Hi, I'd like a new catalogue item: a bare frame for a six-inch FPV quadcopter, freestyle style. Colleges, drone clubs and small repair shops will buy it for courses where people build, wire and strip a quad, then fly it outdoors in dust and wet grass. Plan on about 800 a year. It's a middle-priced product: cost matters, but it has to feel properly made.

Buyers bring their own gear, so it must take the usual fittings. That means 2407 motors (18 N thrust each, base up to 30.5 mm, M3 holes on a 16 mm circle) and flight boards on 30.5 or 20 mm squares, with at least 20 mm of height for them. The video transmitter is on a 30.5 mm (M3), 25.5 or 20 mm (M2) square. The flight camera is 19 or 20 mm wide with M2 side screws, and should tilt up 40 degrees. Then an action camera up to 160 g on the usual two-finger foot with an M5 screw, a battery up to 350 g on two 20 mm straps, an SMA video aerial, a receiver aerial, a 9 mm buzzer and a 10 mm capacitor. Keep the motor-to-motor diagonal under 280 mm and the kit under 220 g. Propellers must clear each other and the body by 3 mm.

It will get crashed. Rough landings shouldn't grind down the motors or the camera, and an arm should survive a 100 N knock at the motor. A broken arm has to be changed in the field with one hex key, without disturbing the boards, and I want as few kinds of spare as possible. We're a small machining and moulding shop. We don't stock or cut carbon fibre, and our printers can't run soft filament.

The designer's answer:

I start with the propellers, because they fix the plan. A six-inch disc is 152.4 mm across, so neighbouring rotors must stand at least 155.4 mm apart. The body also comes out about 37 mm wide with a 20 mm camera between side plates. In a square X with a 254.5 mm diagonal each motor sits 90 mm off the centre line, and the discs reach in to 13.8 mm, inside the body. A square X that clears the body needs a diagonal near 270 mm and longer arms. A wide X does it in less: motors at x 98 and y 81, so 196 mm across and 162 mm fore and aft. Front and rear discs clear by 162.2 − 152.4 = 9.8 mm, and the top plate's nose clears them by 4.2 mm.

The loads follow from the thrust. Four motors give 72 N, about 7 g on a 1 kg craft. A 350 g battery then presses with about 25 N and a 160 g camera with 11 N. Each arm carries 18 N upward at its end in flight, and 100 N in the knock the brief asks for.

**An arm that leaves while the boards stay**

A one-piece X plate would be simplest, but one broken arm then scraps all four and the whole stack comes out. I use four separate arms, clamped at the root between a bottom and a middle plate. Each has two screws, about 13 mm apart. One runs into a press nut in the middle plate, the other into a standoff that also carries the roof. The four roots butt on the frame's centre lines, so they square each other.

The flight boards' screws are the catch, because they stand in the same place. Their heads pass 6 mm holes in the floor and seat under the middle plate, so they clamp no arm. Each root has an open slot 7.4 mm wide. The 5.7 mm heads of both board patterns pass along it with at least 0.3 mm a side. Take out two screws from below and the arm slides out along its length. All four arms are one piece, two of them turned over.

Arm material is the hard choice. Carbon-epoxy is the natural one, but we neither stock nor cut it. Phenolic laminate routs cleanly, insulates and is light: four arms 5 mm thick weigh about 60 g. Aluminium of that thickness would about double this and take the kit past 220 g. A 3 mm aluminium arm fits the mass, but at the 100 N knock it sees 8,700 / 24 = 363 MPa. Ordinary 6061 stays bent at that. 7075 would hold, but it is dearer, and a chafed phase wire shorts to it. I choose phenolic and treat the arm as the piece that breaks.

The beam is 16 mm wide at the clamp and tapers to 12.8 mm at the motor. The lever to the full-width section is 87 mm, so thrust gives 18 × 87 / 66.7 = 23 MPa. The knock gives 8,700 / 66.7 = 130 MPa, and phenolic grades break at roughly 85 to 130 MPa. A 6 mm arm would still see 91 MPa, inside that range, and would add 12 g. I stay at 5 mm and report the shortfall.

**Plates, nose and tail**

The bottom plate, 2.5 mm thick, runs the full 186 mm from nose to tail. The middle plate is 2 mm and covers only the arm roots. Running it full length would cut the nose and tail bays from 31 mm of height to 24 mm, and the camera and aerials need that height. Over the roots, 24 mm standoffs give the boards their room, and phase wires enter through the open sides. The 2 mm top plate spans 60 mm between standoffs. With 25 N spread over it the moment is 25 × 60 / 8 = 188 N mm, about 12 MPa at the narrow, recessed waist. That waist takes one strap; the other goes behind the rear standoffs. A silicone pad, die cut from adhesive-backed sheet, keeps the battery from sliding.

All the laminate is routed flat, which needs no form tooling at 800 a year. In return every feature has to be a through cut, a flat-bottomed recess or a countersink.

At the nose, two 7075 cage plates tie floor to roof and flank the camera. They are milled 5 mm thick where screws enter and 2.9 mm elsewhere. Soft inserts pressed into their windows hold the camera, and a straight slot and an arc let it tilt. The standoffs are turned from 6061.

At the tail, two laminate rails on a nylon spacer lift the video transmitter 7 mm above a vent in the floor. They are drilled for all three patterns and have screws of their own, so they stay put when the transmitter comes off. One holder on the tail standoffs carries both aerials. A bracket behind the camera takes the buzzer and capacitor.

**Soft where it hits the ground**

Feet, front guard, camera inserts, action camera mount and aerial holder are TPU. Printing them would suit 800 a year, but we can't print soft filament, so they are injection moulded, the deeper ones with 0.5° of draft on many of their tall sides. That means tools for seven different pieces, the largest outlay in the product. The spacer and bracket are sintered in nylon powder in one build, since the bracket's clips and crossing channels would need slides in a mould, and the spacer then needs no tool either.

The feet are 7.6 mm high below the arms. Under that level come the floor (2.5 mm), the guard (2.5), a soft screw seat (0.5) and a screw head (1.65), 7.15 mm in all before the seat is pressed flat. The lowest heads therefore clear flat ground by at least 0.45 mm. A peg pressed into a slot in the arm holds each foot until the motor screws clamp it too.

**Putting it together**

Four long screws stand in the floor first. The arms, with their feet on, drop over them, then the middle plate with its eight press nuts, then the standoffs. The four arm screws close the clamp. Spacer, rails, tail standoffs, aerial holder and bracket follow. The roof is built apart: its nose screws square the cage plates to the top plate before it goes on with six countersunk screws. Front guard and pad come last. Every screw gets medium thread lock.

**What the brief gets**

- Propeller clearance, 3 mm: met at rest, with 9.8 mm between discs and 4.2 mm to the body. At full thrust the motors lean inward, and what is left has to be worked out from their height.
- Diagonal under 280 mm: met, 254.5 mm.
- Kit under 220 g: met at 195 g with straps and spares.
- Height for the boards, 20 mm: met clear of the waist strap, not yet shown under it. There are 24 mm over the plate and 22.9 mm above the press nuts. The waist strap passes under the roof and takes about 2 mm, which leaves 24 − 1.1 − 2 = 20.9 mm; standoffs of 23 mm would leave only 19.9 mm. The strap's 2 mm is a guess, so the kit's own strap must be measured before it is ordered: it may take 2.9 mm at most.
- Standard fittings: met for all the named patterns. The M5 screw has a 5.3 mm hole, the SMA jack 6.6 mm, the buzzer a 9.2 mm seat and the capacitor 10.2 mm; their grip, and the receiver aerial's, is to be tested.
- Camera tilt, 40°: the arc gives about 43° of travel; to be tested with a camera in place.
- Battery: met, about 12 MPa in the top plate against at least 85, and the waist, 37 mm long, takes one 20 mm strap and the roof behind the rear standoffs the other. The action camera's sway on its soft mount is to be tested.
- Full thrust: the arm is strong enough for a single pull, 23 MPa against at least 85, but we still need the laminate's fatigue strength. The arm gives 18 × 87³ / (3 × 7,000 × 150) = 3.8 mm. I estimate that it rings near 50 Hz, which is low for a flight controller.
- 100 N knock: missed. Depending on grade, an arm breaks at about 65 to 100 N.
- Arm change: met for the frame's own two screws, with one 2 mm key and the boards in place. The motor has to move across too, so its screws, which aren't in the model, must be M3 button heads, which take the same key.
- Few spares: met for arms, one kind for all corners. Feet come in two hands.
- Landing protection: wear to be tested.
- Dust and wet grass: to be tested. Routed laminate edges take up water, so they need a sealer, which isn't specified yet. Blackened steel rusts in wet grass, so the M2 screws are stainless like the M3 screws.
- Cost: not costed. The seven moulds, spread over 800 a year, have to be priced first.

Two more weak spots. At 0.8 N m an arm screw pulls 0.8 / (0.2 × 0.003) = 1,330 N, which is 186 MPa on the laminate under a standoff's face, so clamp settling needs a test. The six cage screws clamp through TPU and depend on thread lock; if they loosen in a vibration test, they need metal sleeves through the TPU.

The missed knock and the soft arms decide the release. In this laminate the frame suits building, wiring and stripping. I don't clear it for freestyle flying until it has stiffer arms, either bought-in carbon or a trial in thin 7075. The model has neither. For carbon we have to find a source of ready-cut arms and their price. For 7075 the thickness, the cover over the phase wires and the clamp's new heights have to be worked out.

design.py (build123d, millimetres) builds the pieces and their assembly, and ends with product, the parts list, where each made piece names the folder of its shop programs. Its other words: bodies: what moves as one, the first standing still; joins: how the copies of a body hold; joints: a tree, each at 0 in the pose drawn; after: joints that move first; holds_by: the pair that keeps a setting, or hand, or load; lifted: off the floor for this move; order: each copy with the way it comes from, and how far; show: about six seconds of the product at work; comes_out: pulls right out; carries: the load of its use; yearly: how many are made in a year; spec: the ratings, loads, sizes and flows of such a product. Part 1 of 2:

FILE: design.py
"""Six-inch freestyle FPV quadcopter frame, wide X. The nose points to -y, the craft's left to +x."""

import math

from build123d import *


# The frame is sold bare: motors, boards, cameras, wiring and battery are the builder's, and meet it at standard faces.

# Materials
LAMINATE = "phenolic laminate"
SOFT = "TPU"  # 95 Shore A; moulded with draft, since the shop prints no soft filament
NYLON = "PA12"

# Layers, from the floor up
FOOT_HEIGHT = 7.6
ARM_T, BOTTOM_T, MIDDLE_T, TOP_T, PAD_T, RAIL_T, SPACER_T, GUARD_T, MOUNT_T = 5, 2.5, 2, 2, 2, 5, 2, 2.5, 3
STANDOFF_LENGTH = 24
TAIL_STANDOFF_LENGTH = ARM_T + MIDDLE_T + STANDOFF_LENGTH
Z_FLOOR = FOOT_HEIGHT
Z_BOTTOM = Z_FLOOR - BOTTOM_T
Z_GUARD = Z_BOTTOM - GUARD_T
Z_MIDDLE = Z_FLOOR + ARM_T
Z_DECK = Z_MIDDLE + MIDDLE_T
Z_TOP = Z_DECK + STANDOFF_LENGTH
Z_ROOF = Z_TOP + TOP_T

# Rotor axes
WHEELBASE = 254.5
MOTOR_BEARING = 39.6  # of a motor from the cross axis
ARM_ANGLE = 37.3
MOTOR_X = WHEELBASE / 2 * math.cos(math.radians(MOTOR_BEARING))
MOTOR_Y = WHEELBASE / 2 * math.sin(math.radians(MOTOR_BEARING))
MOTOR_CIRCLE, SHAFT_RELIEF = 16, 6  # 16 x 16 M3 motor pattern: opposite holes 16 apart

# Holes and corners
M3, M3_CORE, M3_CLEAR, M2, M2_CLEAR = 3, 2.5, 3.2, 2, 2.2
M3_LOOSE, M2_LOOSE, PLAY = 3.4, 2.4, 0.2  # in moulded and printed pieces
DRAFT = 0.5
PLUG_GRIP = 0.3  # a soft plug is so much wider than its opening
RIB_R, RIB_H = 0.6, 0.25  # crush ribs in the bracket's seats
SEAT_H = 0.5  # soft seat under a screw's head, which is driven until this is pressed flat
OUTER_R, INNER_R, LEAD_IN = 0.8, 1.2, 0.3
THROUGH = 40  # a cut that clears any small piece
STACK_PATTERN, SMALL_STACK_PATTERN = 30.5, 20  # flight controller patterns
VIDEO_PATTERNS = (30.5, 25.5, 20)  # video transmitter patterns: M3, M2, M2, all clear through floor, spacer and rails
VIDEO_Y = 57.4
STANDOFF_AT, TAIL_AT, ARM_NUT_AT = (17.8, 30), (9.6, 84), (24.2, 18.3)
CAGE_SCREW_X, NOSE_SCREW_YS, CHIN_Y = 14, (-77.6, -59.8), -90.5
BRACKET_AT, SPARE_AT = (10, -41), (10, -61)
WIRE_HOLE_D, WIRE_HOLE_Y = 4, 7.7  # the small stack's holes have this size too
STACK_ACCESS_D = 6  # the stack screws' heads pass the floor and seat under the middle plate, so that they clamp no arm

# Bought fasteners
BUTTON_D, BUTTON_H, KEY_AF = 5.7, 1.65, 2
SUNK_D, SMALL_SUNK_D = 5.6, 3.8
NUT_D, NUT_H, NUT_HOLE_D, NUT_SHANK_D, NUT_SHANK_H = 5.4, 1.1, 4.2, 4.35, 1.9
INSERT_KNURL_D, INSERT_D, INSERT_H = 3.4, 3.2, 2.5  # drawn at the root of its knurl, which bites into the wall
SHORT_SCREW, STANDOFF_SCREW, TOP_SCREW, RAIL_SCREW, BRACKET_SCREW = 10, 16, 8, 8, 5  # lengths

# Standoffs
STANDOFF_D, STANDOFF_CHAMFER, STANDOFF_THREAD, STANDOFF_DRILLED = 5, 0.3, 8.5, 9.5  # depths of the threads

# Outlines are lists of corners (x, y), with a radius where it is their own. Symmetric ones give the left half.
CLAMP_WAIST, CLAMP_SHOULDER, CLAMP_CORNER, CLAMP_END = (19, 5.8), (29.4, 16.5), (24.3, 34.6), (19.2, 36)
CLAMP_SIDE = [CLAMP_WAIST, CLAMP_SHOULDER, CLAMP_CORNER]
MIDDLE_QUARTER = [*CLAMP_SIDE, CLAMP_END, (5.6, 27.2)]

# Arm: x runs along the beam from the motor's axis
PAD_HALF, NOTCH_HALF, NECK_HALF, BEAM_HALF = 10.2, 8.8, 6.4, 8
PAD_START, NECK_X, BEAM_X = -9.8, -13.3, -87
NOTCH_MOUTH, NOTCH_FLOOR = 3.3, 2
ARM_TIP = [(10, -PAD_HALF), (19.5, 5.4), (14.4, PAD_HALF)]
TIP_SLOT_AT, TIP_SLOT_LENGTH, TIP_SLOT_W, TIP_SLOT_ANGLE = (9.9, 1.4), 9, 2.8, 58
ROOT_GAP = 0.05  # the roots butt on the frame's two centre lines
ROOT_SIDE_FACE, ROOT_END_FACE = (6, 13.4), (23.6, 11)
ROOT_SLOT_Y, ROOT_SLOT_W, ROOT_SLOT_ENDS = -2.7, 7.4, (-119, -102.4)  # lets the arm slide off the stack screws' heads
ROOT_SLOT_R = 3

# Bottom plate
BOTTOM_NOSE = [(0, -96.4, 6), (3.6, -95.6), (5.6, -92.5), (7.9, -92.3), (10.6, -96.8), (16.6, -94.6), (18.3, -85), (15, -80.5, 5),
               (15, -67), (16.7, -64.5), (18.7, -38), (20.8, -35.6)]
BOTTOM_TAIL = [(17.7, 36.4), (17.7, 44.5), (13.4, 48.6), (13.4, 66.2), (17.7, 70.3), (17.7, 74.5), (14.7, 77.6), (14.4, 85.8), (6, 90), (3, 83.8)]
BOTTOM_WINDOWS = [[(2, -82.5), (7.3, -78.5), (8.8, -63), (2, -66.7)],
                  [(2, -61.7), (9.2, -58), (9.5, -48), (2, -40.8)],
                  [(1.8, 28.5), (8, 33.5), (8, 39.5), (1.8, 39.5)]]
BOTTOM_VENT = [(0, 41.8), (5, 44.5), (5, 63), (0, 66)]
SPOT_FACE_D, SPOT_FACE_DEPTH = 6.2, 0.6  # let the arm screws fill their nuts and end flush

# Top plate and battery pad
NOSE_DECK = [(6.3, -78.8), (10.1, -83.1), (17.2, -80.3), (18.7, -66.8), (16.9, -64.8)]
WAIST_HALF = 14.9
TOP_SIDE = [(18.4, -37), (20.8, -35), (22.2, -25.3), (WAIST_HALF, -18.5), (WAIST_HALF, 18.5), (22.2, 25.3), (20.8, 35), (16.4, 37.4),
            (14.2, 88.7), (6.7, 92.5), (4, 82.8)]
TOP_WINDOW = [(0, -54.3), (4, -51), (6, -34.5), (0, -31)]
TOP_RECESS, TOP_RECESS_DEPTH = [(7.6, -50.6), (11.6, -47.6), (14.3, -39.8), (9.2, -36.4)], 0.5
PAD_SIDE = [(0, -30.6), (11, -36), (13.9, -34.3), (14.9, -27), (17.3, -25.8), (18.7, -22), (WAIST_HALF, -18.5), (WAIST_HALF, 18.5), (18.7, 22),
            (17.8, 25.8), (14.9, 27), (14.5, 31.7), (17.5, 35.3), (16.4, 37.4), (15, 72.5), (4.5, 81.3), (2.3, 79.6)]
PAD_SLOTS = [[(3, -25.6), (11.3, -30), (11.8, -24.4), (7.7, -21), (7.7, 21), (11.8, 24.4), (11.3, 30), (3, 25.6)],
             [(3, 33), (10.4, 36.8), (9.4, 71.5), (3, 76.8)]]
PAD_R = 0.5

# Video transmitter rails and their spacer: y from the middle of the patterns
RAIL_INNER_X = 7.2
RAIL_HALF = [(13.7, 8.9), (17.9, 12.9), (17.9, 17), (15.9, 19.4), (13.8, 19.4), (RAIL_INNER_X, 12.6)]
RAIL_INSERT_AT, RAIL_INSERT_DEPTH = (10.4, 5), 4  # blind, from below, for the rails' own screws
RUNGS, RUNG_H = [(-9.8, 5), (0, 3.6), (9.8, 5)], 4.2  # place and width

# Camera cage: x runs aft from the camera's axis, y up, z outward
CAMERA_Y, CAMERA_Z, CAMERA_WIDTH = -82, Z_FLOOR + 15.5, 20  # for 19 and 20 mm cameras with M2 side screws
CAGE_INNER_X, CAGE_T, CAGE_WEB_T, CAGE_R = 11.5, 5, 2.9, 1.7
CAGE_FLOOR, CAGE_ROOF = Z_FLOOR - CAMERA_Z, Z_TOP - CAMERA_Z
CAGE_HORN, CAGE_BROW, CAGE_NOSE, CAGE_CHIN, CAGE_TOE = (-2.4, 17), (-7.8, 15), (-17, -5), (-16.6, -10.2), (-12.7, CAGE_FLOOR)
CAGE_BEAM = [(9.8, 8), (23.4, 11.3), (25.3, 13.2), (25.3, CAGE_ROOF), (-1.4, CAGE_ROOF), CAGE_HORN, CAGE_BROW]
CAGE_CHEEK = [(-13.2, 3.3), (-10.4, 2.6), (-3.6, 7.6)]
CAGE_OUTLINE = [CAGE_TOE, (-2, CAGE_FLOOR), (-0.6, -9.2), (4.5, -6.7), (11.2, 2.3), (8.2, 5), *CAGE_BEAM, CAGE_CHEEK[0], (-12.6, 0.6), (-14.8, -3.4),
                CAGE_NOSE, CAGE_CHIN]
CAGE_HEEL = [CAGE_CHIN, CAGE_TOE, (-3.2, CAGE_FLOOR), (-4.3, -8.9), (-9.6, -6.3)]
CAGE_WINDOW = [(-8.6, -3.4), (-0.5, -7), (3.3, -4.8), (8.6, 2.3), (0, 6.9), (-3, 6), (-6.5, 2.2)]
CAGE_CHAMFER, CAGE_BEVEL_DEPTH, CAGE_BEVEL_ANGLE = 1.2, 3.5, 30
CAGE_THREAD, CAGE_DRILLED = 5.8, 6.6
CHAMFER_TIP = 0.3  # how far a chamfer's vee reaches past the edge
INSERT_FLANGE = 1
INSERT_SLOT, INSERT_ARC = [(-0.2, 3.3), (1.8, 1)], [(-4.6, -0.6), (-3, -1.9), (-0.7, -2.4)]

# Foot: x and y as on the arm
FOOT_RIM = [(-0.2, -10), (1.4, -12.3), (11.2, -12.3), (22.1, 5.7), (15.4, 12.3), (1.4, 12.3), (-0.2, 10)]
FOOT_SOLE = [(0.8, -6.8), (2.6, -9.3), (9.2, -9.3), (17.8, 5.1), (13.6, 9.3), (2.6, 9.3), (0.8, 6.8)]
FOOT_LIP_CUT, FOOT_LIP_H = [(17, -7.5), (12.6, -4.8), (12.6, 14), (-2, 14), (-2, -14), (17, -14)], 2
MOTOR_ROOM_D = 30.8  # the lip clears the flat base of a 2407 motor, 30.5 across at most
FOOT_PEG_H = 4.8
FOOT_GROOVE, FOOT_GROOVE_H = [(-2, -3.6), (9.5, -3.6), (13.5, -9), (22, 2.3), (11, 2.3), (9.5, 3.6), (-2, 3.6)], 3.6
FOOT_COUNTERBORE, FOOT_FLOOR_T = 6.1, 3  # for the heads of the two outer motor screws
FOOT_PANEL = (5.2, 12.5, 9.6, 1.6, 4.8)  # x from and to, floor y, z from and to

# Front guard: y from the chin screws
GUARD_SIDE = [(0, -9), (3.5, -8.5), (5.5, -6), (8, -5.3), (11, -8.1), (17.8, -4.5), (19.8, 4.8), (17, 7.5), (13, 7.5), (9, 3)]
GUARD_R = 0.5

# Action camera mount: y from the hinge, z from the top plate. Three-prong action camera standard, M5 hinge screw.
HINGE_Y, HINGE_Z, HINGE_D, HINGE_RECESS_D, HINGE_RECESS = -69.5, 13.2, 5.3, 9.4, 1.2
HINGE_NUT_AF, HINGE_NUT_DEPTH = 7.9, 2.5  # in the left prong: grips an ISO 4032 M5 nut, 8 across flats
PRONG_T, PRONG_GAP, PRONGS_HALF, PLINTH_HALF, PLINTH_H = 3, 3.2, 9, 10, 5.2
MOUNT_REAR = [(16.9, -56.6), (10.4, -54.1), (6.5, -56.7)]
PRONG_SIDE = [(-7.3, 0, 0), (12.5, 0, 0), (12.5, MOUNT_T, 0), (4.6, 17.8, 4), (-0.5, 19.4, 4), (-7.1, 16.2, 3)]
PRONG_GAP_SIDE = [(-8, 5.5), (3.5, 5.5), (13, 11.4), (13, 21), (-8, 21)]
PRONG_EDGE, MOUNT_EDGE = 0.4, 0.6

# Aerial holder: y from the tail standoffs, z from the bottom plate
HOLDER_H = TAIL_STANDOFF_LENGTH
SLEEVE_BORE, SLEEVE_RELIEF_D, SLEEVE_BAND = STANDOFF_D - 0.2, STANDOFF_D + 0.2, 5  # a band at each end is a push fit on the standoff
SLEEVE_LOW = [(5.4, -2.5), (7.7, -4.8), (11.3, -4.8), (14.3, -2), (14.3, 1.9), (11.3, 4.6), (5.4, 4.6)]
SLEEVE_HIGH = [(5.7, -2.5), (10.2, -7), (11.3, -7), (14.6, -6), (14.6, 3.4), (10.6, 6.2), (5.7, 6.2)]
SLEEVE_COLLAR = [*SLEEVE_HIGH[:2], (14.6, -7), (14.6, 4.8), (10.6, 7), (5.7, 7)]
SLEEVE_WAIST_Z, COLLAR_Z = 17.5, 27
SLEEVE_PANEL = (-2, 1.4, 13.6, 19.5, 25)  # y from and to, floor x, z from and to
SLEEVE_SCOOP, SLEEVE_SCOOP_Z = [(12.8, 2.6), (16, 2.6), (16, 7), (11.2, 7), (11.2, 4.3)], 20  # in the rear face, up to the collar
STRUT_SIDE, STRUT_INNER_X = [(3, 17.6), (14.9, 20), (16.8, 22), (27, 24), (24, 29), (3, 29)], 6.3
CHEEK_PLAN = [(9.8, 3), (9.8, 17.5), (6.8, 33)]
HEAD_AT, HEAD_TILT, HEAD_DEPTH, HEAD_UNDERSIDE = (26.4, 32.7), 33, 12, 24
HEAD_SECTIONS = [(0, [(3.7, -11.3), (7.5, -7.4), (5.9, 5.6)]), (5, [(4.2, -11.3), (10.4, -6.8), (9.6, 5.9)]), (HEAD_DEPTH, [(4.9, -11.3), (10.4, -6.8), (9.6, 5.9)])]
SMA_D, SMA_WALL = 6.6, 3  # SMA bulkhead jack, 1/4-36
SMA_CHANNEL = [(0, -4.7), (4, -2.4), (4, 8)]  # under the head, open to the rear: its flanks keep the jack's 8 mm hexagon from turning
STALK_D, STALK_Y, SLIT_W = 4, -7.6, 0.5  # the slits spread for a coaxial lead of 1.1 to 1.8
FORK_INSIDE = [(7.6, 33.9), (7.5, 25.3), (11.6, 22), (10.4, 11.4), (6.4, 8.8), (5.9, 2)]
FORK_PLAN = [(14.1, 2), (16.3, 22.4), (11.5, 25.7), (11.3, 33.9), *FORK_INSIDE]
FORK_SIDE = [(1.5, 0), (32.6, 0), (33.9, 1.3), (33.9, 3.9), (32.2, 5.3), (23, 7.3), (14.6, 10), (12.3, 7.4), (1.5, 9.2)]
FORK_BEVEL = 0.6
FORK_RECESS, FORK_RECESS_Z = [(7.5, 5.8), (13, 5.8), (13.3, 9.5), (10.2, 9.5), (7.6, 7.9)], 7.7
FORK_TUBE_AT, FORK_TUBE_D = (17.2, 4.4), 4.5  # for the receiver's T aerial
FORK_PIN_AT, FORK_PIN_RECESS_D, FORK_PIN_WALL_X = (30, 2.8), 3.8, 9.3
TIE_Y, TIE_FRONT = (-4.5, -0.5), [(0, 0), (9, 0), (9, 1.8), (6, 1.8), (3.3, 4.5), (0, 4.5)]
TIE_WIRE_Z, TIE_WIRE_D = 2.3, 2

# Buzzer and capacitor bracket: y from its screws, z from the bottom plate
BRACKET_DEPTH, BRACKET_FOOT_AF = 6, 6.4
BRACKET_SEAT_D = INSERT_KNURL_D - 0.4  # the inserts are pressed in hot, and the nylon flows into their knurl
BRACKET_ARCH = [(0, 4.6), (3, 4.2), (7, 0), (10, 0), (10, INSERT_H), (7.8, INSERT_H), (7.3, 8), (5, 10.5)]
SHOULDER_DIMPLE, SHOULDER_DIMPLE_Z = [(6.5, -2.3), (7.1, 0), (6.5, 2.3), (5.9, 0)], 7.8
# For a 9 x 5.5 buzzer, sound hole forward. Its pins are cut to 1.5 and wired; each lead has a channel down and aft.
BUZZER_Z, BUZZER_D, BUZZER_DEPTH, BUZZER_AF, BUZZER_BOSS_DEPTH = 13.3, 9.2, 4, 12.6, 8
BUZZER_RIBS, BUZZER_PIN_PITCH, BUZZER_CHANNEL_W = (30, 150, 270), 4, 1.8
BUZZER_CHANNEL = [(0.5, 14.2), (2.2, 14.2), (2.8, 13.3), (5.5, 10.4), (5.5, 6.5), (0.5, 11.5)]
# For a 10 x 12.5 radial capacitor, 14 long at most. It snaps in from above, and each lead drops into a slot of its own in the left wall.
CRADLE_AT, CRADLE_AF, CRADLE_HALF, CRADLE_WALL, CRADLE_TOP, CRADLE_HOLE_D = (7.3, 17.2), 13, 8.2, 1.2, 21, 2
CAPACITOR_D, CAPACITOR_MOUTH, CAPACITOR_RIBS, LEAD_PITCH, LEAD_SLOT_W = 10.2, 9.4, (10, 170, 270), 5, 1.4
CRADLE_SLITS, CRADLE_SLIT_W, CRADLE_SLIT_Z = (-6.4, -2.1, 2.1, 6.4), 1.2, 13  # part the rear wall into three spring fingers


def both_sides(half):
    """The corners of an outline that is symmetric in x."""
    return [*half, *[(-x, *rest) for x, *rest in reversed(half) if x]]


def flipped(corners, sx=1, sy=1):
    return [(sx * x, sy * y, *rest) for x, y, *rest in corners]


def pair(x, y):
    return [(x, y), (-x, y)]


def four(x, y):
    return [(x, y), (-x, y), (-x, -y), (x, -y)]


def square(pitch, y=0):
    return [(a, b + y) for a, b in four(pitch / 2, pitch / 2)]


def on_arm(x, y):
    """A point of the deck as it lies on the rear left arm."""
    return tuple(Vector(x - MOTOR_X, y - MOTOR_Y).rotate(Axis.Z, -ARM_ANGLE))[:2]


def outline(corners, outer=0, inner=0, plane=Plane.XY):
    """A sketch through the corners, rounded by outer where they point out and by inner where they point in."""
    if sum(a[0] * b[1] - a[1] * b[0] for a, b in zip(corners, corners[1:] + corners[:1])) < 0:
        corners = corners[::-1]
    points = [Vector(*corner[:2]) for corner in corners]
    with BuildSketch() as sketch:
        Polygon(*points, align=None)
        for k, (corner, point) in enumerate(zip(corners, points)):
            points_out = (point - points[k - 1]).cross(points[(k + 1) % len(points)] - point).Z > 0
            radius = corner[2] if len(corner) > 2 else outer if points_out else inner
            if radius:
                fillet(sketch.vertices().sort_by_distance(point)[0], radius)
    return plane * sketch.sketch


def block(xs, ys, zs):
    """A box between these limits."""
    return extrude(outline([(xs[0], ys[0]), (xs[1], ys[0]), (xs[1], ys[1]), (xs[0], ys[1])], plane=Plane.XY.offset(zs[0])), zs[1] - zs[0], mode=Mode.PRIVATE)


def lean(height):
    """What draft takes off a side over this height."""
    return height * math.tan(math.radians(DRAFT))


def ribbed_bore(diameter, angles):
    """The section of a seat with a crush rib at each of these angles."""
    with BuildSketch() as bore:
        Circle(diameter / 2)
        with Locations(*[Vector(diameter / 2 + RIB_R - RIB_H, 0).rotate(Axis.Z, angle) for angle in angles]):
            Circle(RIB_R, mode=Mode.SUBTRACT)
    return bore.sketch


def soft_plug(opening, height):
    """A push fit for this opening, with a lead-in."""
    body = offset(opening, PLUG_GRIP / 2)
    with BuildPart() as plug:
        extrude(body, height)
        chamfer(plug.edges().group_by(Axis.Z)[-1], LEAD_IN)
    return plug.part


MOTOR_HOLES = square(MOTOR_CIRCLE / math.sqrt(2))
NUT_HOLES = four(*ARM_NUT_AT) + square(STACK_PATTERN)
NOSE_HOLES = [hole for y in NOSE_SCREW_YS for hole in pair(CAGE_SCREW_X, y)]
TOP_SCREW_HOLES = four(*STANDOFF_AT) + pair(*TAIL_AT)
RAIL_HOLES = [[(pitch / 2, side * pitch / 2) for side in (1, -1)] for pitch in VIDEO_PATTERNS]
RAIL_INSERTS = four(*RAIL_INSERT_AT)[::3]
RAIL_SCREW_HOLES = [(x, y + VIDEO_Y) for x, y in four(*RAIL_INSERT_AT)]
STACK_HOLES = square(STACK_PATTERN) + square(SMALL_STACK_PATTERN)
BOTTOM_M3_HOLES = four(*ARM_NUT_AT) + TOP_SCREW_HOLES + square(VIDEO_PATTERNS[0], VIDEO_Y) + pair(CAGE_SCREW_X, CHIN_Y)
BOTTOM_M2_HOLES = pair(*BRACKET_AT) + pair(*SPARE_AT) + square(VIDEO_PATTERNS[1], VIDEO_Y) + square(VIDEO_PATTERNS[2], VIDEO_Y)
TOP_RECESSES = [flipped(recess, sx=side) for recess in (TOP_RECESS, *PAD_SLOTS) for side in (1, -1)]
WIRE_HOLES = square(SMALL_STACK_PATTERN) + [(0, WIRE_HOLE_Y), (0, -WIRE_HOLE_Y)]
CAGE_TAPS = [(NOSE_SCREW_YS[0] - CAMERA_Y, CAGE_ROOF, -1), (NOSE_SCREW_YS[1] - CAMERA_Y, CAGE_ROOF, -1), (CHIN_Y - CAMERA_Y, CAGE_FLOOR, 1)]
CAGE_TAP_Z = CAGE_SCREW_X - CAGE_INNER_X
CAGE_BOSSES = [[*CAGE_CHEEK, *CAGE_BEAM], CAGE_HEEL]


def arm_end():
    """The corners of the motor pad, from one side of the neck round the tip to the other."""
    side = [(PAD_START, PAD_HALF), (-NOTCH_MOUTH, PAD_HALF), (-NOTCH_FLOOR, NOTCH_HALF), (NOTCH_FLOOR, NOTCH_HALF), (NOTCH_MOUTH, PAD_HALF)]
    return [*flipped(side, sy=-1), *ARM_TIP, *side[::-1]]


def tip_slot():
    with BuildSketch() as slot:
        with Locations(TIP_SLOT_AT):
            SlotOverall(TIP_SLOT_LENGTH, TIP_SLOT_W, rotation=TIP_SLOT_ANGLE)
    return slot.sketch


def make_arm():
    slot_mouth, slot_end = ROOT_SLOT_ENDS
    slot_r = ROOT_SLOT_W / 2
    beam = [(BEAM_X, BEAM_HALF, 2), (NECK_X, NECK_HALF, 8)]
    root = [on_arm(*CLAMP_END), on_arm(ROOT_GAP, ROOT_END_FACE[0]), on_arm(ROOT_GAP, ROOT_END_FACE[1]),
            (slot_mouth, ROOT_SLOT_Y + slot_r), (slot_end, ROOT_SLOT_Y + slot_r, ROOT_SLOT_R), (slot_end, ROOT_SLOT_Y - slot_r, ROOT_SLOT_R),
            (slot_mouth, ROOT_SLOT_Y - slot_r), on_arm(ROOT_SIDE_FACE[0], ROOT_GAP), on_arm(ROOT_SIDE_FACE[1], ROOT_GAP), on_arm(*CLAMP_SHOULDER), (BEAM_X - 4, -BEAM_HALF - 0.1, 2)]
    with BuildPart() as arm:
        extrude(outline([*root, (NECK_X, -NECK_HALF, 8), *arm_end(), *beam[::-1]], OUTER_R, INNER_R), ARM_T)
        with BuildSketch():
            Circle(SHAFT_RELIEF / 2)
            with Locations(*MOTOR_HOLES, on_arm(*STANDOFF_AT), on_arm(*ARM_NUT_AT)):
                Circle(M3_CLEAR / 2)
        extrude(amount=ARM_T, mode=Mode.SUBTRACT)
        extrude(tip_slot(), ARM_T, mode=Mode.SUBTRACT)
    return arm.part


def spot_faces():
    with BuildSketch() as spots:
        with Locations(*four(*ARM_NUT_AT)):
            Circle(SPOT_FACE_D / 2)
    return spots.sketch


def make_bottom_plate():
    side = [*BOTTOM_NOSE, *flipped(CLAMP_SIDE, sy=-1)[::-1], *CLAMP_SIDE, *BOTTOM_TAIL]
    windows = [both_sides(BOTTOM_VENT), *BOTTOM_WINDOWS, *[flipped(window, sx=-1) for window in BOTTOM_WINDOWS]]
    with BuildPart() as plate:
        extrude(outline(both_sides(side), OUTER_R, INNER_R), BOTTOM_T)
        for window in windows:
            extrude(outline(window, INNER_R), BOTTOM_T, mode=Mode.SUBTRACT)
        with BuildSketch():
            with Locations(*BOTTOM_M3_HOLES):
                Circle(M3_CLEAR / 2)
            with Locations(*BOTTOM_M2_HOLES):
                Circle(M2_CLEAR / 2)
            with Locations(*STACK_HOLES):
                Circle(STACK_ACCESS_D / 2)
        extrude(amount=BOTTOM_T, mode=Mode.SUBTRACT)
        with Locations(*[Plane((x, y, 0), z_dir=(0, 0, -1)) for x, y in RAIL_SCREW_HOLES]):
            CounterSinkHole(M2_CLEAR / 2, SMALL_SUNK_D / 2, counter_sink_angle=90)
        extrude(spot_faces(), SPOT_FACE_DEPTH, mode=Mode.SUBTRACT)
    return plate.part


def make_middle_plate():
    """The holes under the press nuts and standoffs keep square edges, so that these bear on their whole faces."""
    with BuildPart() as plate:
        extrude(outline(both_sides([*flipped(MIDDLE_QUARTER, sy=-1)[::-1], *MIDDLE_QUARTER]), OUTER_R, INNER_R), MIDDLE_T)
        with BuildSketch():
            with Locations(*NUT_HOLES):
                Circle(NUT_HOLE_D / 2)
            with Locations(*four(*STANDOFF_AT)):
                Circle(M3_CLEAR / 2)
            with Locations(*WIRE_HOLES):
                Circle(WIRE_HOLE_D / 2)
        extrude(amount=MIDDLE_T, mode=Mode.SUBTRACT)
    return plate.part


def make_top_plate():
    with BuildPart() as plate:
        extrude(outline(both_sides([*NOSE_DECK, *TOP_SIDE]), OUTER_R, INNER_R), TOP_T)
        extrude(outline(both_sides(TOP_WINDOW), INNER_R), TOP_T, mode=Mode.SUBTRACT)
        for recess in TOP_RECESSES:
            extrude(outline(recess, INNER_R, plane=Plane.XY.offset(TOP_T)), -TOP_RECESS_DEPTH, mode=Mode.SUBTRACT)
        with Locations(Plane.XY.offset(TOP_T)):
            with Locations(*NOSE_HOLES):
                Hole(M3_CLEAR / 2)
            with Locations(*TOP_SCREW_HOLES):
                CounterSinkHole(M3_CLEAR / 2, SUNK_D / 2, counter_sink_angle=90)
    return plate.part


def make_battery_pad():
    with BuildPart() as pad:
        extrude(outline(both_sides(PAD_SIDE), PAD_R, PAD_R), PAD_T)
        for slot in PAD_SLOTS:
            for side in (1, -1):
                extrude(outline(flipped(slot, sx=side), PAD_R, PAD_R), PAD_T, mode=Mode.SUBTRACT)
    return pad.part


RAIL_OUTLINE = [*flipped(RAIL_HALF, sy=-1)[::-1], *RAIL_HALF]


def insert_seats():
    with BuildSketch() as seats:
        with Locations(*RAIL_INSERTS):
            Circle(INSERT_D / 2)
    return seats.sketch


def make_transmitter_rail():
    with BuildPart() as rail:
        extrude(outline(RAIL_OUTLINE, OUTER_R, INNER_R), RAIL_T)
        with BuildSketch():
            with Locations(*RAIL_HOLES[0]):
                Circle(M3_CLEAR / 2)
            with Locations(*RAIL_HOLES[1], *RAIL_HOLES[2]):
                Circle(M2_CLEAR / 2)
        extrude(amount=RAIL_T, mode=Mode.SUBTRACT)
        extrude(insert_seats(), RAIL_INSERT_DEPTH, mode=Mode.SUBTRACT)
    return rail.part


def make_rail_spacer():
    with BuildPart() as spacer:
        extrude(outline(RAIL_OUTLINE, OUTER_R, INNER_R), SPACER_T)
        with BuildSketch():
            with Locations(*RAIL_HOLES[0]):
                Circle(M3_LOOSE / 2)
            with Locations(*RAIL_HOLES[1], *RAIL_HOLES[2], *RAIL_INSERTS):
                Circle(M2_LOOSE / 2)
            for y in (1, -1):  # the two outer holes run together, where the web would be too thin to print
                SlotArc(Edge.make_line(*[(pitch / 2, y * pitch / 2) for pitch in VIDEO_PATTERNS[:2]]), M2_LOOSE)
        extrude(amount=SPACER_T, mode=Mode.SUBTRACT)
        for y, width in RUNGS:
            add(block((0, RAIL_INNER_X + OUTER_R), (y - width / 2, y + width / 2), (0, SPACER_T)))
            add(block((0, RAIL_INNER_X - PLAY), (y - width / 2, y + width / 2), (0, RUNG_H)))
        mirror(about=Plane.YZ)
    return spacer.part


def cage_chamfers():
    """The centre lines of the vees that chamfer the bosses. The cheek's last one stops in the metal."""
    edges = [*zip([CAGE_HORN, CAGE_BROW, *CAGE_CHEEK], [CAGE_BROW, *CAGE_CHEEK]), *[(CAGE_HEEL[k - 1], CAGE_HEEL[k]) for k in (3, 4, 0, 1)]]
    lines = []
    for a, b in edges:
        way = (Vector(b) - Vector(a)).normalized()
        out = way.rotate(Axis.Z, -90) * CHAMFER_TIP
        lines.append((Vector(a) + out - way * 2, Vector(b) + out + way * (-1 if b == CAGE_CHEEK[-1] else 2)))
    return lines


def make_left_cage_plate():
    vee = CAGE_CHAMFER + CHAMFER_TIP
    brow, nose = Vector(CAGE_BROW), Vector(CAGE_NOSE)
    bevel = CAGE_BEVEL_DEPTH * math.tan(math.radians(CAGE_BEVEL_ANGLE))
    with BuildPart() as plate:
        extrude(outline(CAGE_OUTLINE, 0, CAGE_R), CAGE_T)
        with BuildSketch(Plane.XY.offset(CAGE_WEB_T)):
            Polygon(*pair(THROUGH, -THROUGH)[::-1], (THROUGH, CAGE_BEAM[1][1]), CAGE_BEAM[1], CAGE_BEAM[0], *CAGE_CHEEK[::-1], (-THROUGH, CAGE_CHEEK[0][1]), align=None)
            Polygon(*CAGE_HEEL, align=None, mode=Mode.SUBTRACT)
        extrude(amount=CAGE_T, dir=(0, 0, 1), mode=Mode.SUBTRACT)
        extrude(outline(CAGE_WINDOW, CAGE_R), CAGE_T, mode=Mode.SUBTRACT)
        for start, end in cage_chamfers():
            across = Plane(start + (0, 0, CAGE_T), x_dir=(0, 0, 1), z_dir=end - start)
            extrude(outline([(-vee, 0), (0, vee), (0, -vee)], plane=across), (end - start).length, mode=Mode.SUBTRACT)
        with Locations(cage_chamfers()[3][1] + (0, 0, CAGE_T - vee / 2)):
            Cone(0, vee, vee, mode=Mode.SUBTRACT)
        # The front edge is bevelled on the inside, out of the lens's view.
        across = Plane(brow, x_dir=(0, 0, 1), z_dir=nose - brow)
        extrude(outline([(0, bevel), (2 * CAGE_BEVEL_DEPTH, bevel), (0, -bevel)], plane=across), 2 * (nose - brow).length, both=True, mode=Mode.SUBTRACT)
        for x, y, way in CAGE_TAPS:
            with Locations(Plane((x, y, CAGE_TAP_Z), z_dir=(0, way, 0))):
                Cylinder(M3 / 2, CAGE_THREAD, align=(Align.CENTER, Align.CENTER, Align.MIN), mode=Mode.SUBTRACT)
                Cylinder(M3_CORE / 2, CAGE_DRILLED, align=(Align.CENTER, Align.CENTER, Align.MIN), mode=Mode.SUBTRACT)
    return plate.part


def make_right_cage_plate():
    return mirror(make_left_cage_plate(), Plane.YZ)


def make_left_camera_insert():
    window = outline(CAGE_WINDOW, CAGE_R)
    flange, plug = offset(window, INSERT_FLANGE), soft_plug(window, CAGE_WEB_T)
    with BuildPart() as insert:
        extrude(flange, CAMERA_WIDTH / 2 - CAGE_INNER_X)
        add(plug)
        with BuildSketch():
            SlotArc(Edge.make_line(*INSERT_SLOT), M2_LOOSE)
            SlotArc(Edge.make_three_point_arc(*INSERT_ARC), M2_LOOSE)
        extrude(amount=CAGE_T, both=True, mode=Mode.SUBTRACT)
    return insert.part


def make_right_camera_insert():
    return mirror(make_left_camera_insert(), Plane.YZ)


def standoff(length):
    """Tapped M3 at both ends. The lathe knurls the outside, which is drawn plain"""
    with BuildPart() as post:
        Cylinder(STANDOFF_D / 2, length, align=(Align.CENTER, Align.CENTER, Align.MIN))
        chamfer(post.edges().filter_by(GeomType.CIRCLE), STANDOFF_CHAMFER)
        with Locations(Plane.XY.offset(length), Plane.YX):
            Hole(M3 / 2, STANDOFF_THREAD)
            Hole(M3_CORE / 2, STANDOFF_DRILLED)
    return post.part


def make_standoff():
    return standoff(STANDOFF_LENGTH)


def make_tail_standoff():
    return standoff(TAIL_STANDOFF_LENGTH)


def make_foot_a():
    """For the rear left and front right arms. Its peg is pressed into the arm's slot."""
    seat = Plane.XY.offset(FOOT_HEIGHT)
    pocket = seat * offset(outline(arm_end(), OUTER_R, INNER_R), PLAY)
    peg = seat * soft_plug(tip_slot(), FOOT_PEG_H)
    panel_from, panel_to, panel_floor, panel_low, panel_high = FOOT_PANEL
    with BuildPart() as foot:
        loft([outline(FOOT_SOLE, OUTER_R), outline(FOOT_RIM, OUTER_R, plane=seat)], ruled=True)
        extrude(outline(FOOT_RIM, OUTER_R, plane=seat), ARM_T + FOOT_LIP_H, taper=DRAFT)
        with BuildSketch(seat.offset(ARM_T - PLAY)):
            add(outline(FOOT_LIP_CUT))
            Circle(MOTOR_ROOM_D / 2)
        extrude(amount=THROUGH, mode=Mode.SUBTRACT)
        extrude(pocket, ARM_T + FOOT_LIP_H, mode=Mode.SUBTRACT)
        add(peg)
        extrude(outline(FOOT_GROOVE), FOOT_GROOVE_H, taper=DRAFT, mode=Mode.SUBTRACT)
        with Locations(*[Plane((x, y, 0), z_dir=(0, 0, -1)) for x, y in MOTOR_HOLES if x > 0]):
            CounterBoreHole(M3_LOOSE / 2, FOOT_COUNTERBORE / 2, FOOT_HEIGHT - FOOT_FLOOR_T, FOOT_HEIGHT)
        add(block((panel_from, panel_to), (panel_floor, THROUGH), (panel_low, panel_high)), mode=Mode.SUBTRACT)
    return foot.part


def make_foot_b():
    """For the front left and rear right arms."""
    return mirror(make_foot_a(), Plane.XZ)


def make_front_guard():
    with BuildPart() as guard:
        extrude(outline(both_sides(GUARD_SIDE), GUARD_R, GUARD_R), GUARD_T)
        with Locations(*pair(CAGE_SCREW_X, 0)):
            Cylinder(BUTTON_D / 2, SEAT_H, align=(Align.CENTER, Align.CENTER, Align.MAX))
            Hole(M3_CLEAR / 2)
    return guard.part


def make_action_camera_mount():
    top = 2 * HINGE_Z
    front = [(PLINTH_HALF, 0), (PLINTH_HALF, PLINTH_H), (PRONGS_HALF + lean(HINGE_Z - PLINTH_H - 1), PLINTH_H + 1), (PRONGS_HALF - lean(HINGE_Z), top)]
    inner, outer = PRONG_T / 2, PRONG_T / 2 + PRONG_GAP
    gap = [(inner + lean(HINGE_Z), 0), (outer - lean(HINGE_Z), 0), (outer + lean(HINGE_Z), top), (inner - lean(HINGE_Z), top)]
    with BuildPart() as mount:
        extrude(outline(PRONG_SIDE, plane=Plane.YZ), PLINTH_HALF, both=True)
        extrude(outline(both_sides(front), plane=Plane.XZ), THROUGH, both=True, mode=Mode.INTERSECT)
        chamfer([edge for face in mount.faces() if 0.99 < abs(face.normal_at().X) < 1 for edge in face.edges() if edge.center().Z > PLINTH_H + 2], PRONG_EDGE)
        depth = extrude(outline(PRONG_GAP_SIDE, plane=Plane.YZ), PLINTH_HALF, both=True, mode=Mode.PRIVATE)
        for side in (1, -1):
            add(depth & extrude(outline(flipped(gap, sx=side), plane=Plane.XZ), THROUGH, both=True, mode=Mode.PRIVATE), mode=Mode.SUBTRACT)
        base = extrude(outline([(x, y - HINGE_Y) for x, y in both_sides([*NOSE_DECK, *MOUNT_REAR])], OUTER_R, OUTER_R), MOUNT_T, mode=Mode.PRIVATE)
        add(base.chamfer(MOUNT_EDGE, None, base.edges().group_by(Axis.Z)[-1]))
        with Locations(Plane((-PRONGS_HALF - PLAY, 0, HINGE_Z), z_dir=(-1, 0, 0))):
            CounterBoreHole(HINGE_D / 2, HINGE_RECESS_D / 2, HINGE_RECESS + PLAY, THROUGH)
        with BuildSketch(Plane.YZ.offset(PRONGS_HALF - HINGE_NUT_DEPTH)):
            with Locations((0, HINGE_Z)):
                RegularPolygon(HINGE_NUT_AF / 2, 6, major_radius=False)
        extrude(amount=THROUGH, mode=Mode.SUBTRACT)
        with Locations(*[(x, y - HINGE_Y, MOUNT_T + SEAT_H) for x, y in NOSE_HOLES]):
            Cylinder(BUTTON_D / 2, SEAT_H + MOUNT_EDGE, align=(Align.CENTER, Align.CENTER, Align.MAX))
            Hole(M3_CLEAR / 2)
    return mount.part


HEAD = Plane((0, *HEAD_AT), x_dir=(1, 0, 0), z_dir=Vector(0, 0, 1).rotate(Axis.X, -HEAD_TILT))


def fork():
    """The left prong for the receiver's aerial."""
    with BuildPart() as prong:
        extrude(outline(FORK_PLAN), SLEEVE_WAIST_Z)
        draft([face for face in prong.faces().filter_by(Axis.Z, reverse=True) if face.normal_at().X < 0], Plane.XY, -DRAFT)
        extrude(outline(FORK_SIDE, plane=Plane.YZ), THROUGH, mode=Mode.INTERSECT)
        flanks = [face for face in prong.faces() if face.normal_at().X > 0.9]
        chamfer([edge for face in flanks for edge in face.edges() if edge.bounding_box().min.Z > 1 and edge.length > 6], FORK_BEVEL)
        extrude(outline(FORK_RECESS, plane=Plane.XY.offset(FORK_RECESS_Z)), SLEEVE_WAIST_Z, mode=Mode.SUBTRACT)
        with BuildSketch(Plane.YZ):
            with Locations(FORK_TUBE_AT):
                Circle(FORK_TUBE_D / 2)
            with Locations(FORK_PIN_AT):
                Circle(M2 / 2)
        extrude(amount=THROUGH, mode=Mode.SUBTRACT)
        with BuildSketch(Plane.YZ.offset(FORK_PIN_WALL_X)):
            with Locations(FORK_PIN_AT):
                Circle(FORK_PIN_RECESS_D / 2)
        extrude(amount=THROUGH, mode=Mode.SUBTRACT)
    return prong.part


def moulded_holder():
    """The aerial holder before its two slanted holes are drilled."""
    panel_from, panel_to, panel_floor, panel_low, panel_high = SLEEVE_PANEL
    waist = Plane.XY.offset(SLEEVE_WAIST_Z) * offset(outline(SLEEVE_LOW), -lean(SLEEVE_WAIST_Z))
    bore, relief, prong = SLEEVE_BORE / 2, SLEEVE_RELIEF_D / 2, fork()
    lower_bore = [(0, 0), (bore + LEAD_IN, 0), (bore, LEAD_IN), (bore, SLEEVE_BAND), (relief, SLEEVE_BAND + 1)]
    with BuildPart() as holder:
        # Sloping head for the video aerial, and the strut that carries it
        loft([outline(both_sides(half), plane=HEAD.offset(-depth)) for depth, half in HEAD_SECTIONS], ruled=True)
        split(bisect_by=Plane.XY.offset(HEAD_UNDERSIDE))
        extrude(outline(STRUT_SIDE, plane=Plane.YZ.offset(STRUT_INNER_X)), THROUGH)
        extrude(outline([*CHEEK_PLAN, (0, CHEEK_PLAN[-1][1]), (0, CHEEK_PLAN[0][1])]), 2 * HOLDER_H, mode=Mode.INTERSECT)
        # Sleeve round the tail standoff
        loft([outline(SLEEVE_LOW), waist, outline(SLEEVE_HIGH, plane=Plane.XY.offset(COLLAR_Z))], ruled=True)
        extrude(outline(SLEEVE_SCOOP, plane=Plane.XY.offset(SLEEVE_SCOOP_Z)), COLLAR_Z - SLEEVE_SCOOP_Z, mode=Mode.SUBTRACT)
        extrude(outline(SLEEVE_COLLAR, plane=Plane.XY.offset(COLLAR_Z)), HOLDER_H - COLLAR_Z)
        add(block((panel_floor, THROUGH), (panel_from, panel_to), (panel_low, panel_high)), mode=Mode.SUBTRACT)
        # Fork for the receiver's aerial, and the tie between the sleeves
        add(prong)
        extrude(outline(TIE_FRONT, plane=Plane.XZ.offset(-TIE_Y[1])), TIE_Y[1] - TIE_Y[0])
        section = outline([*lower_bore, *[(r, HOLDER_H - z) for r, z in lower_bore[::-1]]], plane=Plane.XZ)
        add(Pos(TAIL_AT[0], 0) * revolve(section, Axis.Z, mode=Mode.PRIVATE), mode=Mode.SUBTRACT)
        mirror(about=Plane.YZ)
        # The jack's channel, and the wire slits
        with BuildSketch(HEAD):
            with Locations((0, STALK_Y - STALK_D / 2 + PLAY)):
                Rectangle(SLIT_W, STALK_D, align=(Align.CENTER, Align.MAX))
        extrude(amount=-HEAD_DEPTH, mode=Mode.SUBTRACT)
        extrude(outline(both_sides(SMA_CHANNEL), plane=HEAD.offset(-SMA_WALL)), -HEAD_DEPTH, mode=Mode.SUBTRACT)
        with BuildSketch(Plane.XZ):
            with Locations((0, TIE_WIRE_Z)):
                Circle(TIE_WIRE_D / 2)
                Rectangle(SLIT_W, 2 * TIE_WIRE_D, align=(Align.CENTER, Align.MIN))
        extrude(amount=-TIE_Y[0], mode=Mode.SUBTRACT)
    return holder.part


def make_aerial_holder():
    blank = moulded_holder()
    with BuildPart() as holder:
        add(blank)
        with Locations(HEAD):
            Hole(SMA_D / 2, SMA_WALL)
            with Locations((0, STALK_Y)):
                Hole(STALK_D / 2, HEAD_DEPTH)
    return holder.part


def make_buzzer_bracket():
    front = Plane.XZ.offset(BRACKET_DEPTH / 2)
    can, buzzer = Pos(*CRADLE_AT) * ribbed_bore(CAPACITOR_D, CAPACITOR_RIBS), Pos(0, BUZZER_Z) * ribbed_bore(BUZZER_D, BUZZER_RIBS)
    with BuildPart() as bracket:
        extrude(outline(both_sides(BRACKET_ARCH), plane=front), -BRACKET_DEPTH)
        for side in (1, -1):
            extrude(outline(flipped(SHOULDER_DIMPLE, sx=side), plane=Plane.XY.offset(SHOULDER_DIMPLE_Z)), THROUGH, mode=Mode.SUBTRACT)
        with BuildSketch():
            with Locations(*pair(BRACKET_AT[0], 0)):
                RegularPolygon(BRACKET_FOOT_AF / 2, 8, major_radius=False, rotation=22.5)
        extrude(amount=INSERT_H)
        with BuildSketch(front):
            with Locations((0, BUZZER_Z)):
                RegularPolygon(BUZZER_AF / 2, 8, major_radius=False, rotation=22.5)
        extrude(amount=-BUZZER_BOSS_DEPTH)
        # Capacitor cradle
        with BuildSketch(Plane.YZ):
            with Locations(CRADLE_AT):
                RegularPolygon(CRADLE_AF / 2, 8, major_radius=False, rotation=22.5)
        cradle = extrude(amount=CRADLE_HALF, both=True, mode=Mode.PRIVATE)
        add(cradle.chamfer(CRADLE_WALL / 2, None, cradle.edges().filter_by(Plane.YZ)))
        split(bisect_by=Plane.XY.offset(CRADLE_TOP), keep=Keep.BOTTOM)
        with BuildSketch(Plane.YZ):
            add(can)
            with Locations(CRADLE_AT):
                Rectangle(CAPACITOR_MOUTH, CRADLE_AF, align=(Align.CENTER, Align.MIN))
        extrude(amount=CRADLE_HALF - CRADLE_WALL, both=True, mode=Mode.SUBTRACT)
        with Locations(Plane((0, *CRADLE_AT), z_dir=(1, 0, 0))):
            Hole(CRADLE_HOLE_D / 2)
        with BuildSketch(Plane.YZ):
            for y in (CRADLE_AT[0] - LEAD_PITCH / 2, CRADLE_AT[0] + LEAD_PITCH / 2):
                SlotArc(Edge.make_line((y, CRADLE_AT[1] - PLAY), (y, CRADLE_TOP)), LEAD_SLOT_W)
        extrude(amount=CRADLE_HALF, mode=Mode.SUBTRACT)
        for x in CRADLE_SLITS:
            add(block((x - CRADLE_SLIT_W / 2, x + CRADLE_SLIT_W / 2), (CRADLE_AT[0], THROUGH), (CRADLE_SLIT_Z, THROUGH)), mode=Mode.SUBTRACT)
        # Buzzer seat, with a lead-in over the ribs
        extrude(front * buzzer, -BUZZER_DEPTH, mode=Mode.SUBTRACT)
        with Locations(front.shift_origin((0, -BRACKET_DEPTH / 2, BUZZER_Z))):
            Cone(BUZZER_D / 2 - LEAD_IN, BUZZER_D / 2 + LEAD_IN, 2 * LEAD_IN, align=(Align.CENTER, Align.CENTER, Align.MAX), mode=Mode.SUBTRACT)
        for side in (1, -1):
            extrude(outline(BUZZER_CHANNEL, plane=Plane.YZ.offset(side * BUZZER_PIN_PITCH / 2)), BUZZER_CHANNEL_W / 2, both=True, mode=Mode.SUBTRACT)
        with Locations(*[(x, y, INSERT_H) for x, y in pair(BRACKET_AT[0], 0)]):
            CounterSinkHole(BRACKET_SEAT_D / 2, INSERT_KNURL_D / 2, INSERT_H, counter_sink_angle=90)
    return bracket.part


def make_button_screw(length):
    """ISO 7380, M3"""
    with BuildPart() as screw:
        with BuildSketch(Plane.XZ):
            with BuildLine():
                Polyline((1.2, BUTTON_H), (0, BUTTON_H), (0, -length), (1.2, -length), (M3 / 2, 0.3 - length), (M3 / 2, 0), (BUTTON_D / 2, 0), (BUTTON_D / 2, 0.3))
                RadiusArc((BUTTON_D / 2, 0.3), (1.2, BUTTON_H), -3)
            make_face()
        revolve(axis=Axis.Z)
        with BuildSketch(Plane.XY.offset(BUTTON_H)):
            RegularPolygon(KEY_AF / 2, 6, major_radius=False)
        extrude(amount=-1.1, mode=Mode.SUBTRACT)
    return screw.part

def make_countersunk_screw(d, head_d, length):
    """Hexagon socket, with the small head of DIN 965"""
    with BuildPart() as screw:
        revolve(outline([(0, 0), (0, -length), (d / 2, -length), (d / 2, (d - head_d) / 2), (head_d / 2, 0)], plane=Plane.XZ), Axis.Z)
        with BuildSketch():
            RegularPolygon(d / 3, 6, major_radius=False)
        extrude(amount=-0.4 * d, mode=Mode.SUBTRACT)
    return screw.part


def make_bracket_screw():
    """ISO 4762, M2"""
    with BuildPart() as screw:
        revolve(outline([(0, 2), (0, -BRACKET_SCREW), (M2 / 2, -BRACKET_SCREW), (M2 / 2, 0), (1.9, 0), (1.9, 2)], plane=Plane.XZ), Axis.Z)
        with BuildSketch(Plane.XY.offset(2)):
            RegularPolygon(0.75, 6, major_radius=False)
        extrude(amount=-1, mode=Mode.SUBTRACT)
    return screw.part


def make_press_nut():
    with BuildPart() as nut:
        revolve(outline([(M3 / 2, NUT_H), (M3 / 2, -NUT_SHANK_H), (NUT_SHANK_D / 2, -NUT_SHANK_H), (NUT_SHANK_D / 2, 0), (NUT_D / 2, 0), (NUT_D / 2, NUT_H, 0.4)], plane=Plane.XZ), Axis.Z)
    return nut.part


def make_brass_insert():
    with BuildPart() as insert:
        Cylinder(INSERT_D / 2, INSERT_H, align=(Align.CENTER, Align.CENTER, Align.MAX))
        Hole(M2 / 2)
    return insert.part


if __name__ == "__main__":
    arm, foot_a, foot_b, rail = make_arm(), make_foot_a(), make_foot_b(), make_transmitter_rail()
    post, tail_post, nut, brass = make_standoff(), make_tail_standoff(), make_press_nut(), make_brass_insert()
    short_screw, post_screw = make_button_screw(SHORT_SCREW), make_button_screw(STANDOFF_SCREW)
    top_screw, rail_screw = make_countersunk_screw(M3, SUNK_D, TOP_SCREW), make_countersunk_screw(M2, SMALL_SUNK_D, RAIL_SCREW)
    bracket_screw = make_bracket_screw()
    rear_left, rear_right, front_right, front_left = (Pos(x, y) * Rot(0, 0, angle) for (x, y), angle in
                                                      zip(four(MOTOR_X, MOTOR_Y), (ARM_ANGLE, 180 - ARM_ANGLE, 180 + ARM_ANGLE, -ARM_ANGLE)))
    over = Rot(180, 0, 0)
    left = Location(Plane((CAGE_INNER_X, CAMERA_Y, CAMERA_Z), x_dir=(0, 1, 0), z_dir=(1, 0, 0)))
    right = Location(Plane((-CAGE_INNER_X, CAMERA_Y, CAMERA_Z), x_dir=(0, -1, 0), z_dir=(-1, 0, 0)))
    assembly = Compound(children=[
        Pos(0, 0, Z_BOTTOM) * make_bottom_plate(),  # Bottom plate-1
        rear_left * Pos(0, 0, Z_FLOOR) * arm,  # Arm-1
        rear_right * Pos(0, 0, Z_MIDDLE) * over * arm,  # Arm-2
        front_right * Pos(0, 0, Z_FLOOR) * arm,  # Arm-3
        front_left * Pos(0, 0, Z_MIDDLE) * over * arm,  # Arm-4
        *[place * foot_a for place in (rear_left, front_right)],  # Foot A
        *[place * foot_b for place in (rear_right, front_left)],  # Foot B
        Pos(0, 0, Z_MIDDLE) * make_middle_plate(),  # Middle plate-1
        *[Pos(x, y, Z_DECK) * nut for x, y in NUT_HOLES],  # Press nut
        *[Pos(x, y, Z_BOTTOM + SPOT_FACE_DEPTH) * over * short_screw for x, y in four(*ARM_NUT_AT)],  # Arm screw
        *[Pos(x, y, Z_DECK) * post for x, y in four(*STANDOFF_AT)],  # Standoff
        *[Pos(x, y, Z_BOTTOM) * over * post_screw for x, y in four(*STANDOFF_AT)],  # Standoff screw
        Pos(0, VIDEO_Y, Z_FLOOR) * make_rail_spacer(),  # Rail spacer-1
        *[Pos(0, VIDEO_Y, Z_FLOOR + SPACER_T) * Rot(0, 0, angle) * rail for angle in (0, 180)],  # Transmitter rail
        *[Pos(x, y, Z_BOTTOM) * over * rail_screw for x, y in RAIL_SCREW_HOLES],  # Rail screw
        *[Pos(x, y, Z_FLOOR) * tail_post for x, y in pair(*TAIL_AT)],  # Tail standoff
        *[Pos(x, y, Z_BOTTOM) * over * short_screw for x, y in pair(*TAIL_AT)],  # Floor screw
        Pos(0, TAIL_AT[1], Z_FLOOR) * make_aerial_holder(),  # Aerial holder-1
        Pos(0, BRACKET_AT[1], Z_FLOOR) * make_buzzer_bracket(),  # Buzzer bracket-1
        *[Pos(x, y, Z_FLOOR + INSERT_H) * brass for x, y in pair(*BRACKET_AT)],  # Brass insert
        *[Pos(x, y, Z_FLOOR + SPACER_T) * over * brass for x, y in RAIL_SCREW_HOLES],  # Brass insert
        *[Pos(x, y, Z_BOTTOM) * over * bracket_screw for x, y in pair(*BRACKET_AT)],  # Bracket screw
        left * make_left_cage_plate(),  # Left cage plate-1
        right * make_right_cage_plate(),  # Right cage plate-1
        left * make_left_camera_insert(),  # Left camera insert-1
        right * make_right_camera_insert(),  # Right camera insert-1
        Pos(0, CHIN_Y, Z_GUARD) * make_front_guard(),  # Front guard-1
        *[Pos(x, y, Z_GUARD - SEAT_H) * over * short_screw for x, y in pair(CAGE_SCREW_X, CHIN_Y)],  # Floor screw
        Pos(0, 0, Z_TOP) * make_top_plate(),  # Top plate-1
        *[Pos(x, y, Z_ROOF) * top_screw for x, y in TOP_SCREW_HOLES],  # Top screw
        Pos(0, HINGE_Y, Z_ROOF) * make_action_camera_mount(),  # Action camera mount-1
        *[Pos(x, y, Z_ROOF + MOUNT_T + SEAT_H) * short_screw for x, y in NOSE_HOLES],  # Nose screw
        Pos(0, 0, Z_ROOF) * make_battery_pad(),  # Battery pad-1
    ])


def made(folder, material, finish):
    return {"folder": folder, "material": material, "finish": finish}


def thread(male, start, end, d=M3, pitch=0.5):
    return {"male": male, "d": d, "pitch": pitch, "from": start, "to": end}


def copies(name, count):
    return [f"{name}-{k + 1}" for k in range(count)]


def put(names, way, travel=20):
    return {"put": names, "from": way, "travel": travel}


ABOVE, BELOW = [0, 0, 1], [0, 0, -1]
OUTWARD, ARM_TRAVEL = [-math.cos(math.radians(ARM_ANGLE)), -math.sin(math.radians(ARM_ANGLE)), 0], 40
UNDONE = {"arm screw": 720 * (SHORT_SCREW + 1), "standoff screw": 720 * (STANDOFF_SCREW + 1)}  # two turns a millimetre
THRUST, FLIGHT_G = 18, 7  # newtons of one 2407 motor, and the g that four give at a take-off mass of 1 kg
FEET = ["Foot A-1", "Foot B-1", "Foot A-2", "Foot B-2"]
INSERTS = {"Buzzer bracket-1": ["Brass insert-1", "Brass insert-2"],
           "Transmitter rail-1": ["Brass insert-3", "Brass insert-6"], "Transmitter rail-2": ["Brass insert-4", "Brass insert-5"]}
CARBON, BLACK, ANODISED = "#5a5a5c plastic", "#303032 plastic", "black anodised"

product = {
    "name": "Six-inch FPV quadcopter frame",
    "yearly": 800,
    "pieces": {
        "Arm": made("arm", LAMINATE, CARBON),
        "Bottom plate": made("bottom_plate", LAMINATE, CARBON),
        "Middle plate": made("middle_plate", LAMINATE, CARBON),
        "Top plate": made("top_plate", LAMINATE, CARBON),
        "Transmitter rail": made("transmitter_rail", LAMINATE, CARBON),
        "Left cage plate": made("left_cage_plate", "aluminium 7075-T6", ANODISED),
        "Right cage plate": made("right_cage_plate", "aluminium 7075-T6", ANODISED),
        "Standoff": made("standoff", "aluminium 6061-T6", ANODISED),
        "Tail standoff": made("tail_standoff", "aluminium 6061-T6", ANODISED),
        "Foot A": made("foot_a", SOFT, BLACK),
        "Foot B": made("foot_b", SOFT, BLACK),
        "Front guard": made("front_guard", SOFT, BLACK),
        "Rail spacer": made("rail_spacer", NYLON, BLACK),
        "Left camera insert": made("left_camera_insert", SOFT, BLACK),
        "Right camera insert": made("right_camera_insert", SOFT, BLACK),
        "Action camera mount": made("action_camera_mount", SOFT, BLACK),
        "Aerial holder": made("aerial_holder", SOFT, BLACK),
        "Buzzer bracket": made("buzzer_bracket", NYLON, BLACK),
        "Battery pad": made("battery_pad", "silicone", "#3c3c3e plastic"),
        "Press nut": {"bought": f"press nut M3, knurled shank for a {NUT_HOLE_D} hole", "material": "stainless steel 304", "finish": "stainless steel",
                      "threads": [thread(False, [0, 0, NUT_H], [0, 0, -NUT_SHANK_H])]},
        "Brass insert": {"bought": f"knurled press-in insert M2, {INSERT_KNURL_D} x {INSERT_H}", "material": "brass C360", "finish": "brass",
                         "threads": [thread(False, [0, 0, 0], [0, 0, -INSERT_H], M2, 0.4)]},
        # Every screw goes in with medium thread lock: 0.8 N m through an arm, 0.15 on M2, on TPU until its seat is flat, 0.6 elsewhere.
        "Arm screw": {"bought": f"ISO7380 M3x{SHORT_SCREW}", "finish": "stainless steel"},
        "Standoff screw": {"bought": f"ISO7380 M3x{STANDOFF_SCREW}", "finish": "stainless steel"},
        "Floor screw": {"bought": f"ISO7380 M3x{SHORT_SCREW}", "finish": "stainless steel"},
        "Nose screw": {"bought": f"ISO7380 M3x{SHORT_SCREW}", "finish": "stainless steel"},
        "Top screw": {"bought": f"countersunk socket screw M3 x {TOP_SCREW}, small head {SUNK_D}", "material": "stainless steel 304", "finish": "stainless steel",
                      "threads": [thread(True, [0, 0, (M3 - SUNK_D) / 2], [0, 0, -TOP_SCREW])]},
        "Rail screw": {"bought": f"countersunk socket screw M2 x {RAIL_SCREW}, small head {SMALL_SUNK_D}", "material": "stainless steel 304", "finish": "stainless steel",
                       "threads": [thread(True, [0, 0, (M2 - SMALL_SUNK_D) / 2], [0, 0, -RAIL_SCREW], M2, 0.4)]},
        "Bracket screw": {"bought": f"ISO4762 M2x{BRACKET_SCREW}", "finish": "stainless steel"},
    },
    # The frame has no driven joint. What moves is the quick release: two screws out, and an arm slides from the clamp.
    "bodies": {"frame": ["Bottom plate-1"], "arm": ["Arm-3", "Foot A-2"], "arm screw": ["Arm screw-3"], "standoff screw": ["Standoff screw-3"]},
    "joints": [
        *[{"name": name, "type": "screw", "on": "frame", "moves": name, "at": [-x, -y, Z_FLOOR], "axis": BELOW, "pitch": 0.5,
           "range": [0, UNDONE[name]], "comes_out": True, "lifted": True} for name, (x, y) in (("arm screw", ARM_NUT_AT), ("standoff screw", STANDOFF_AT))],
        {"name": "arm release", "type": "slide", "on": "frame", "moves": "arm", "at": [-ARM_NUT_AT[0], -ARM_NUT_AT[1], Z_FLOOR + ARM_T / 2],
         "axis": OUTWARD, "range": [0, ARM_TRAVEL], "comes_out": True, "lifted": True, "after": UNDONE, "holds_by": ["Arm screw-3", "Arm-3"]},
    ],
    "show": [{"move": UNDONE, "seconds": 1.5}, {"move": {"arm release": ARM_TRAVEL}, "seconds": 1.5},
             {"move": {"arm release": 0}, "seconds": 1.5}, {"move": {name: 0 for name in UNDONE}, "seconds": 1.5}],
    "joins": [
        *[[nut, "Middle plate-1", "press"] for nut in copies("Press nut", 8)],
        *[[insert, host, "press"] for host, inserts in INSERTS.items() for insert in inserts],
        *[["Aerial holder-1", post, "press"] for post in copies("Tail standoff", 2)],
        *[[f"{side} camera insert-1", f"{side} cage plate-1", "press"] for side in ("Left", "Right")],
        *[[foot, arm, "press"] for foot, arm in zip(FEET, copies("Arm", 4))],  # once a motor is on, two of its screws clamp the foot too
        ["Battery pad-1", "Top plate-1", "glue"],  # the pad's own primed adhesive backing
    ],
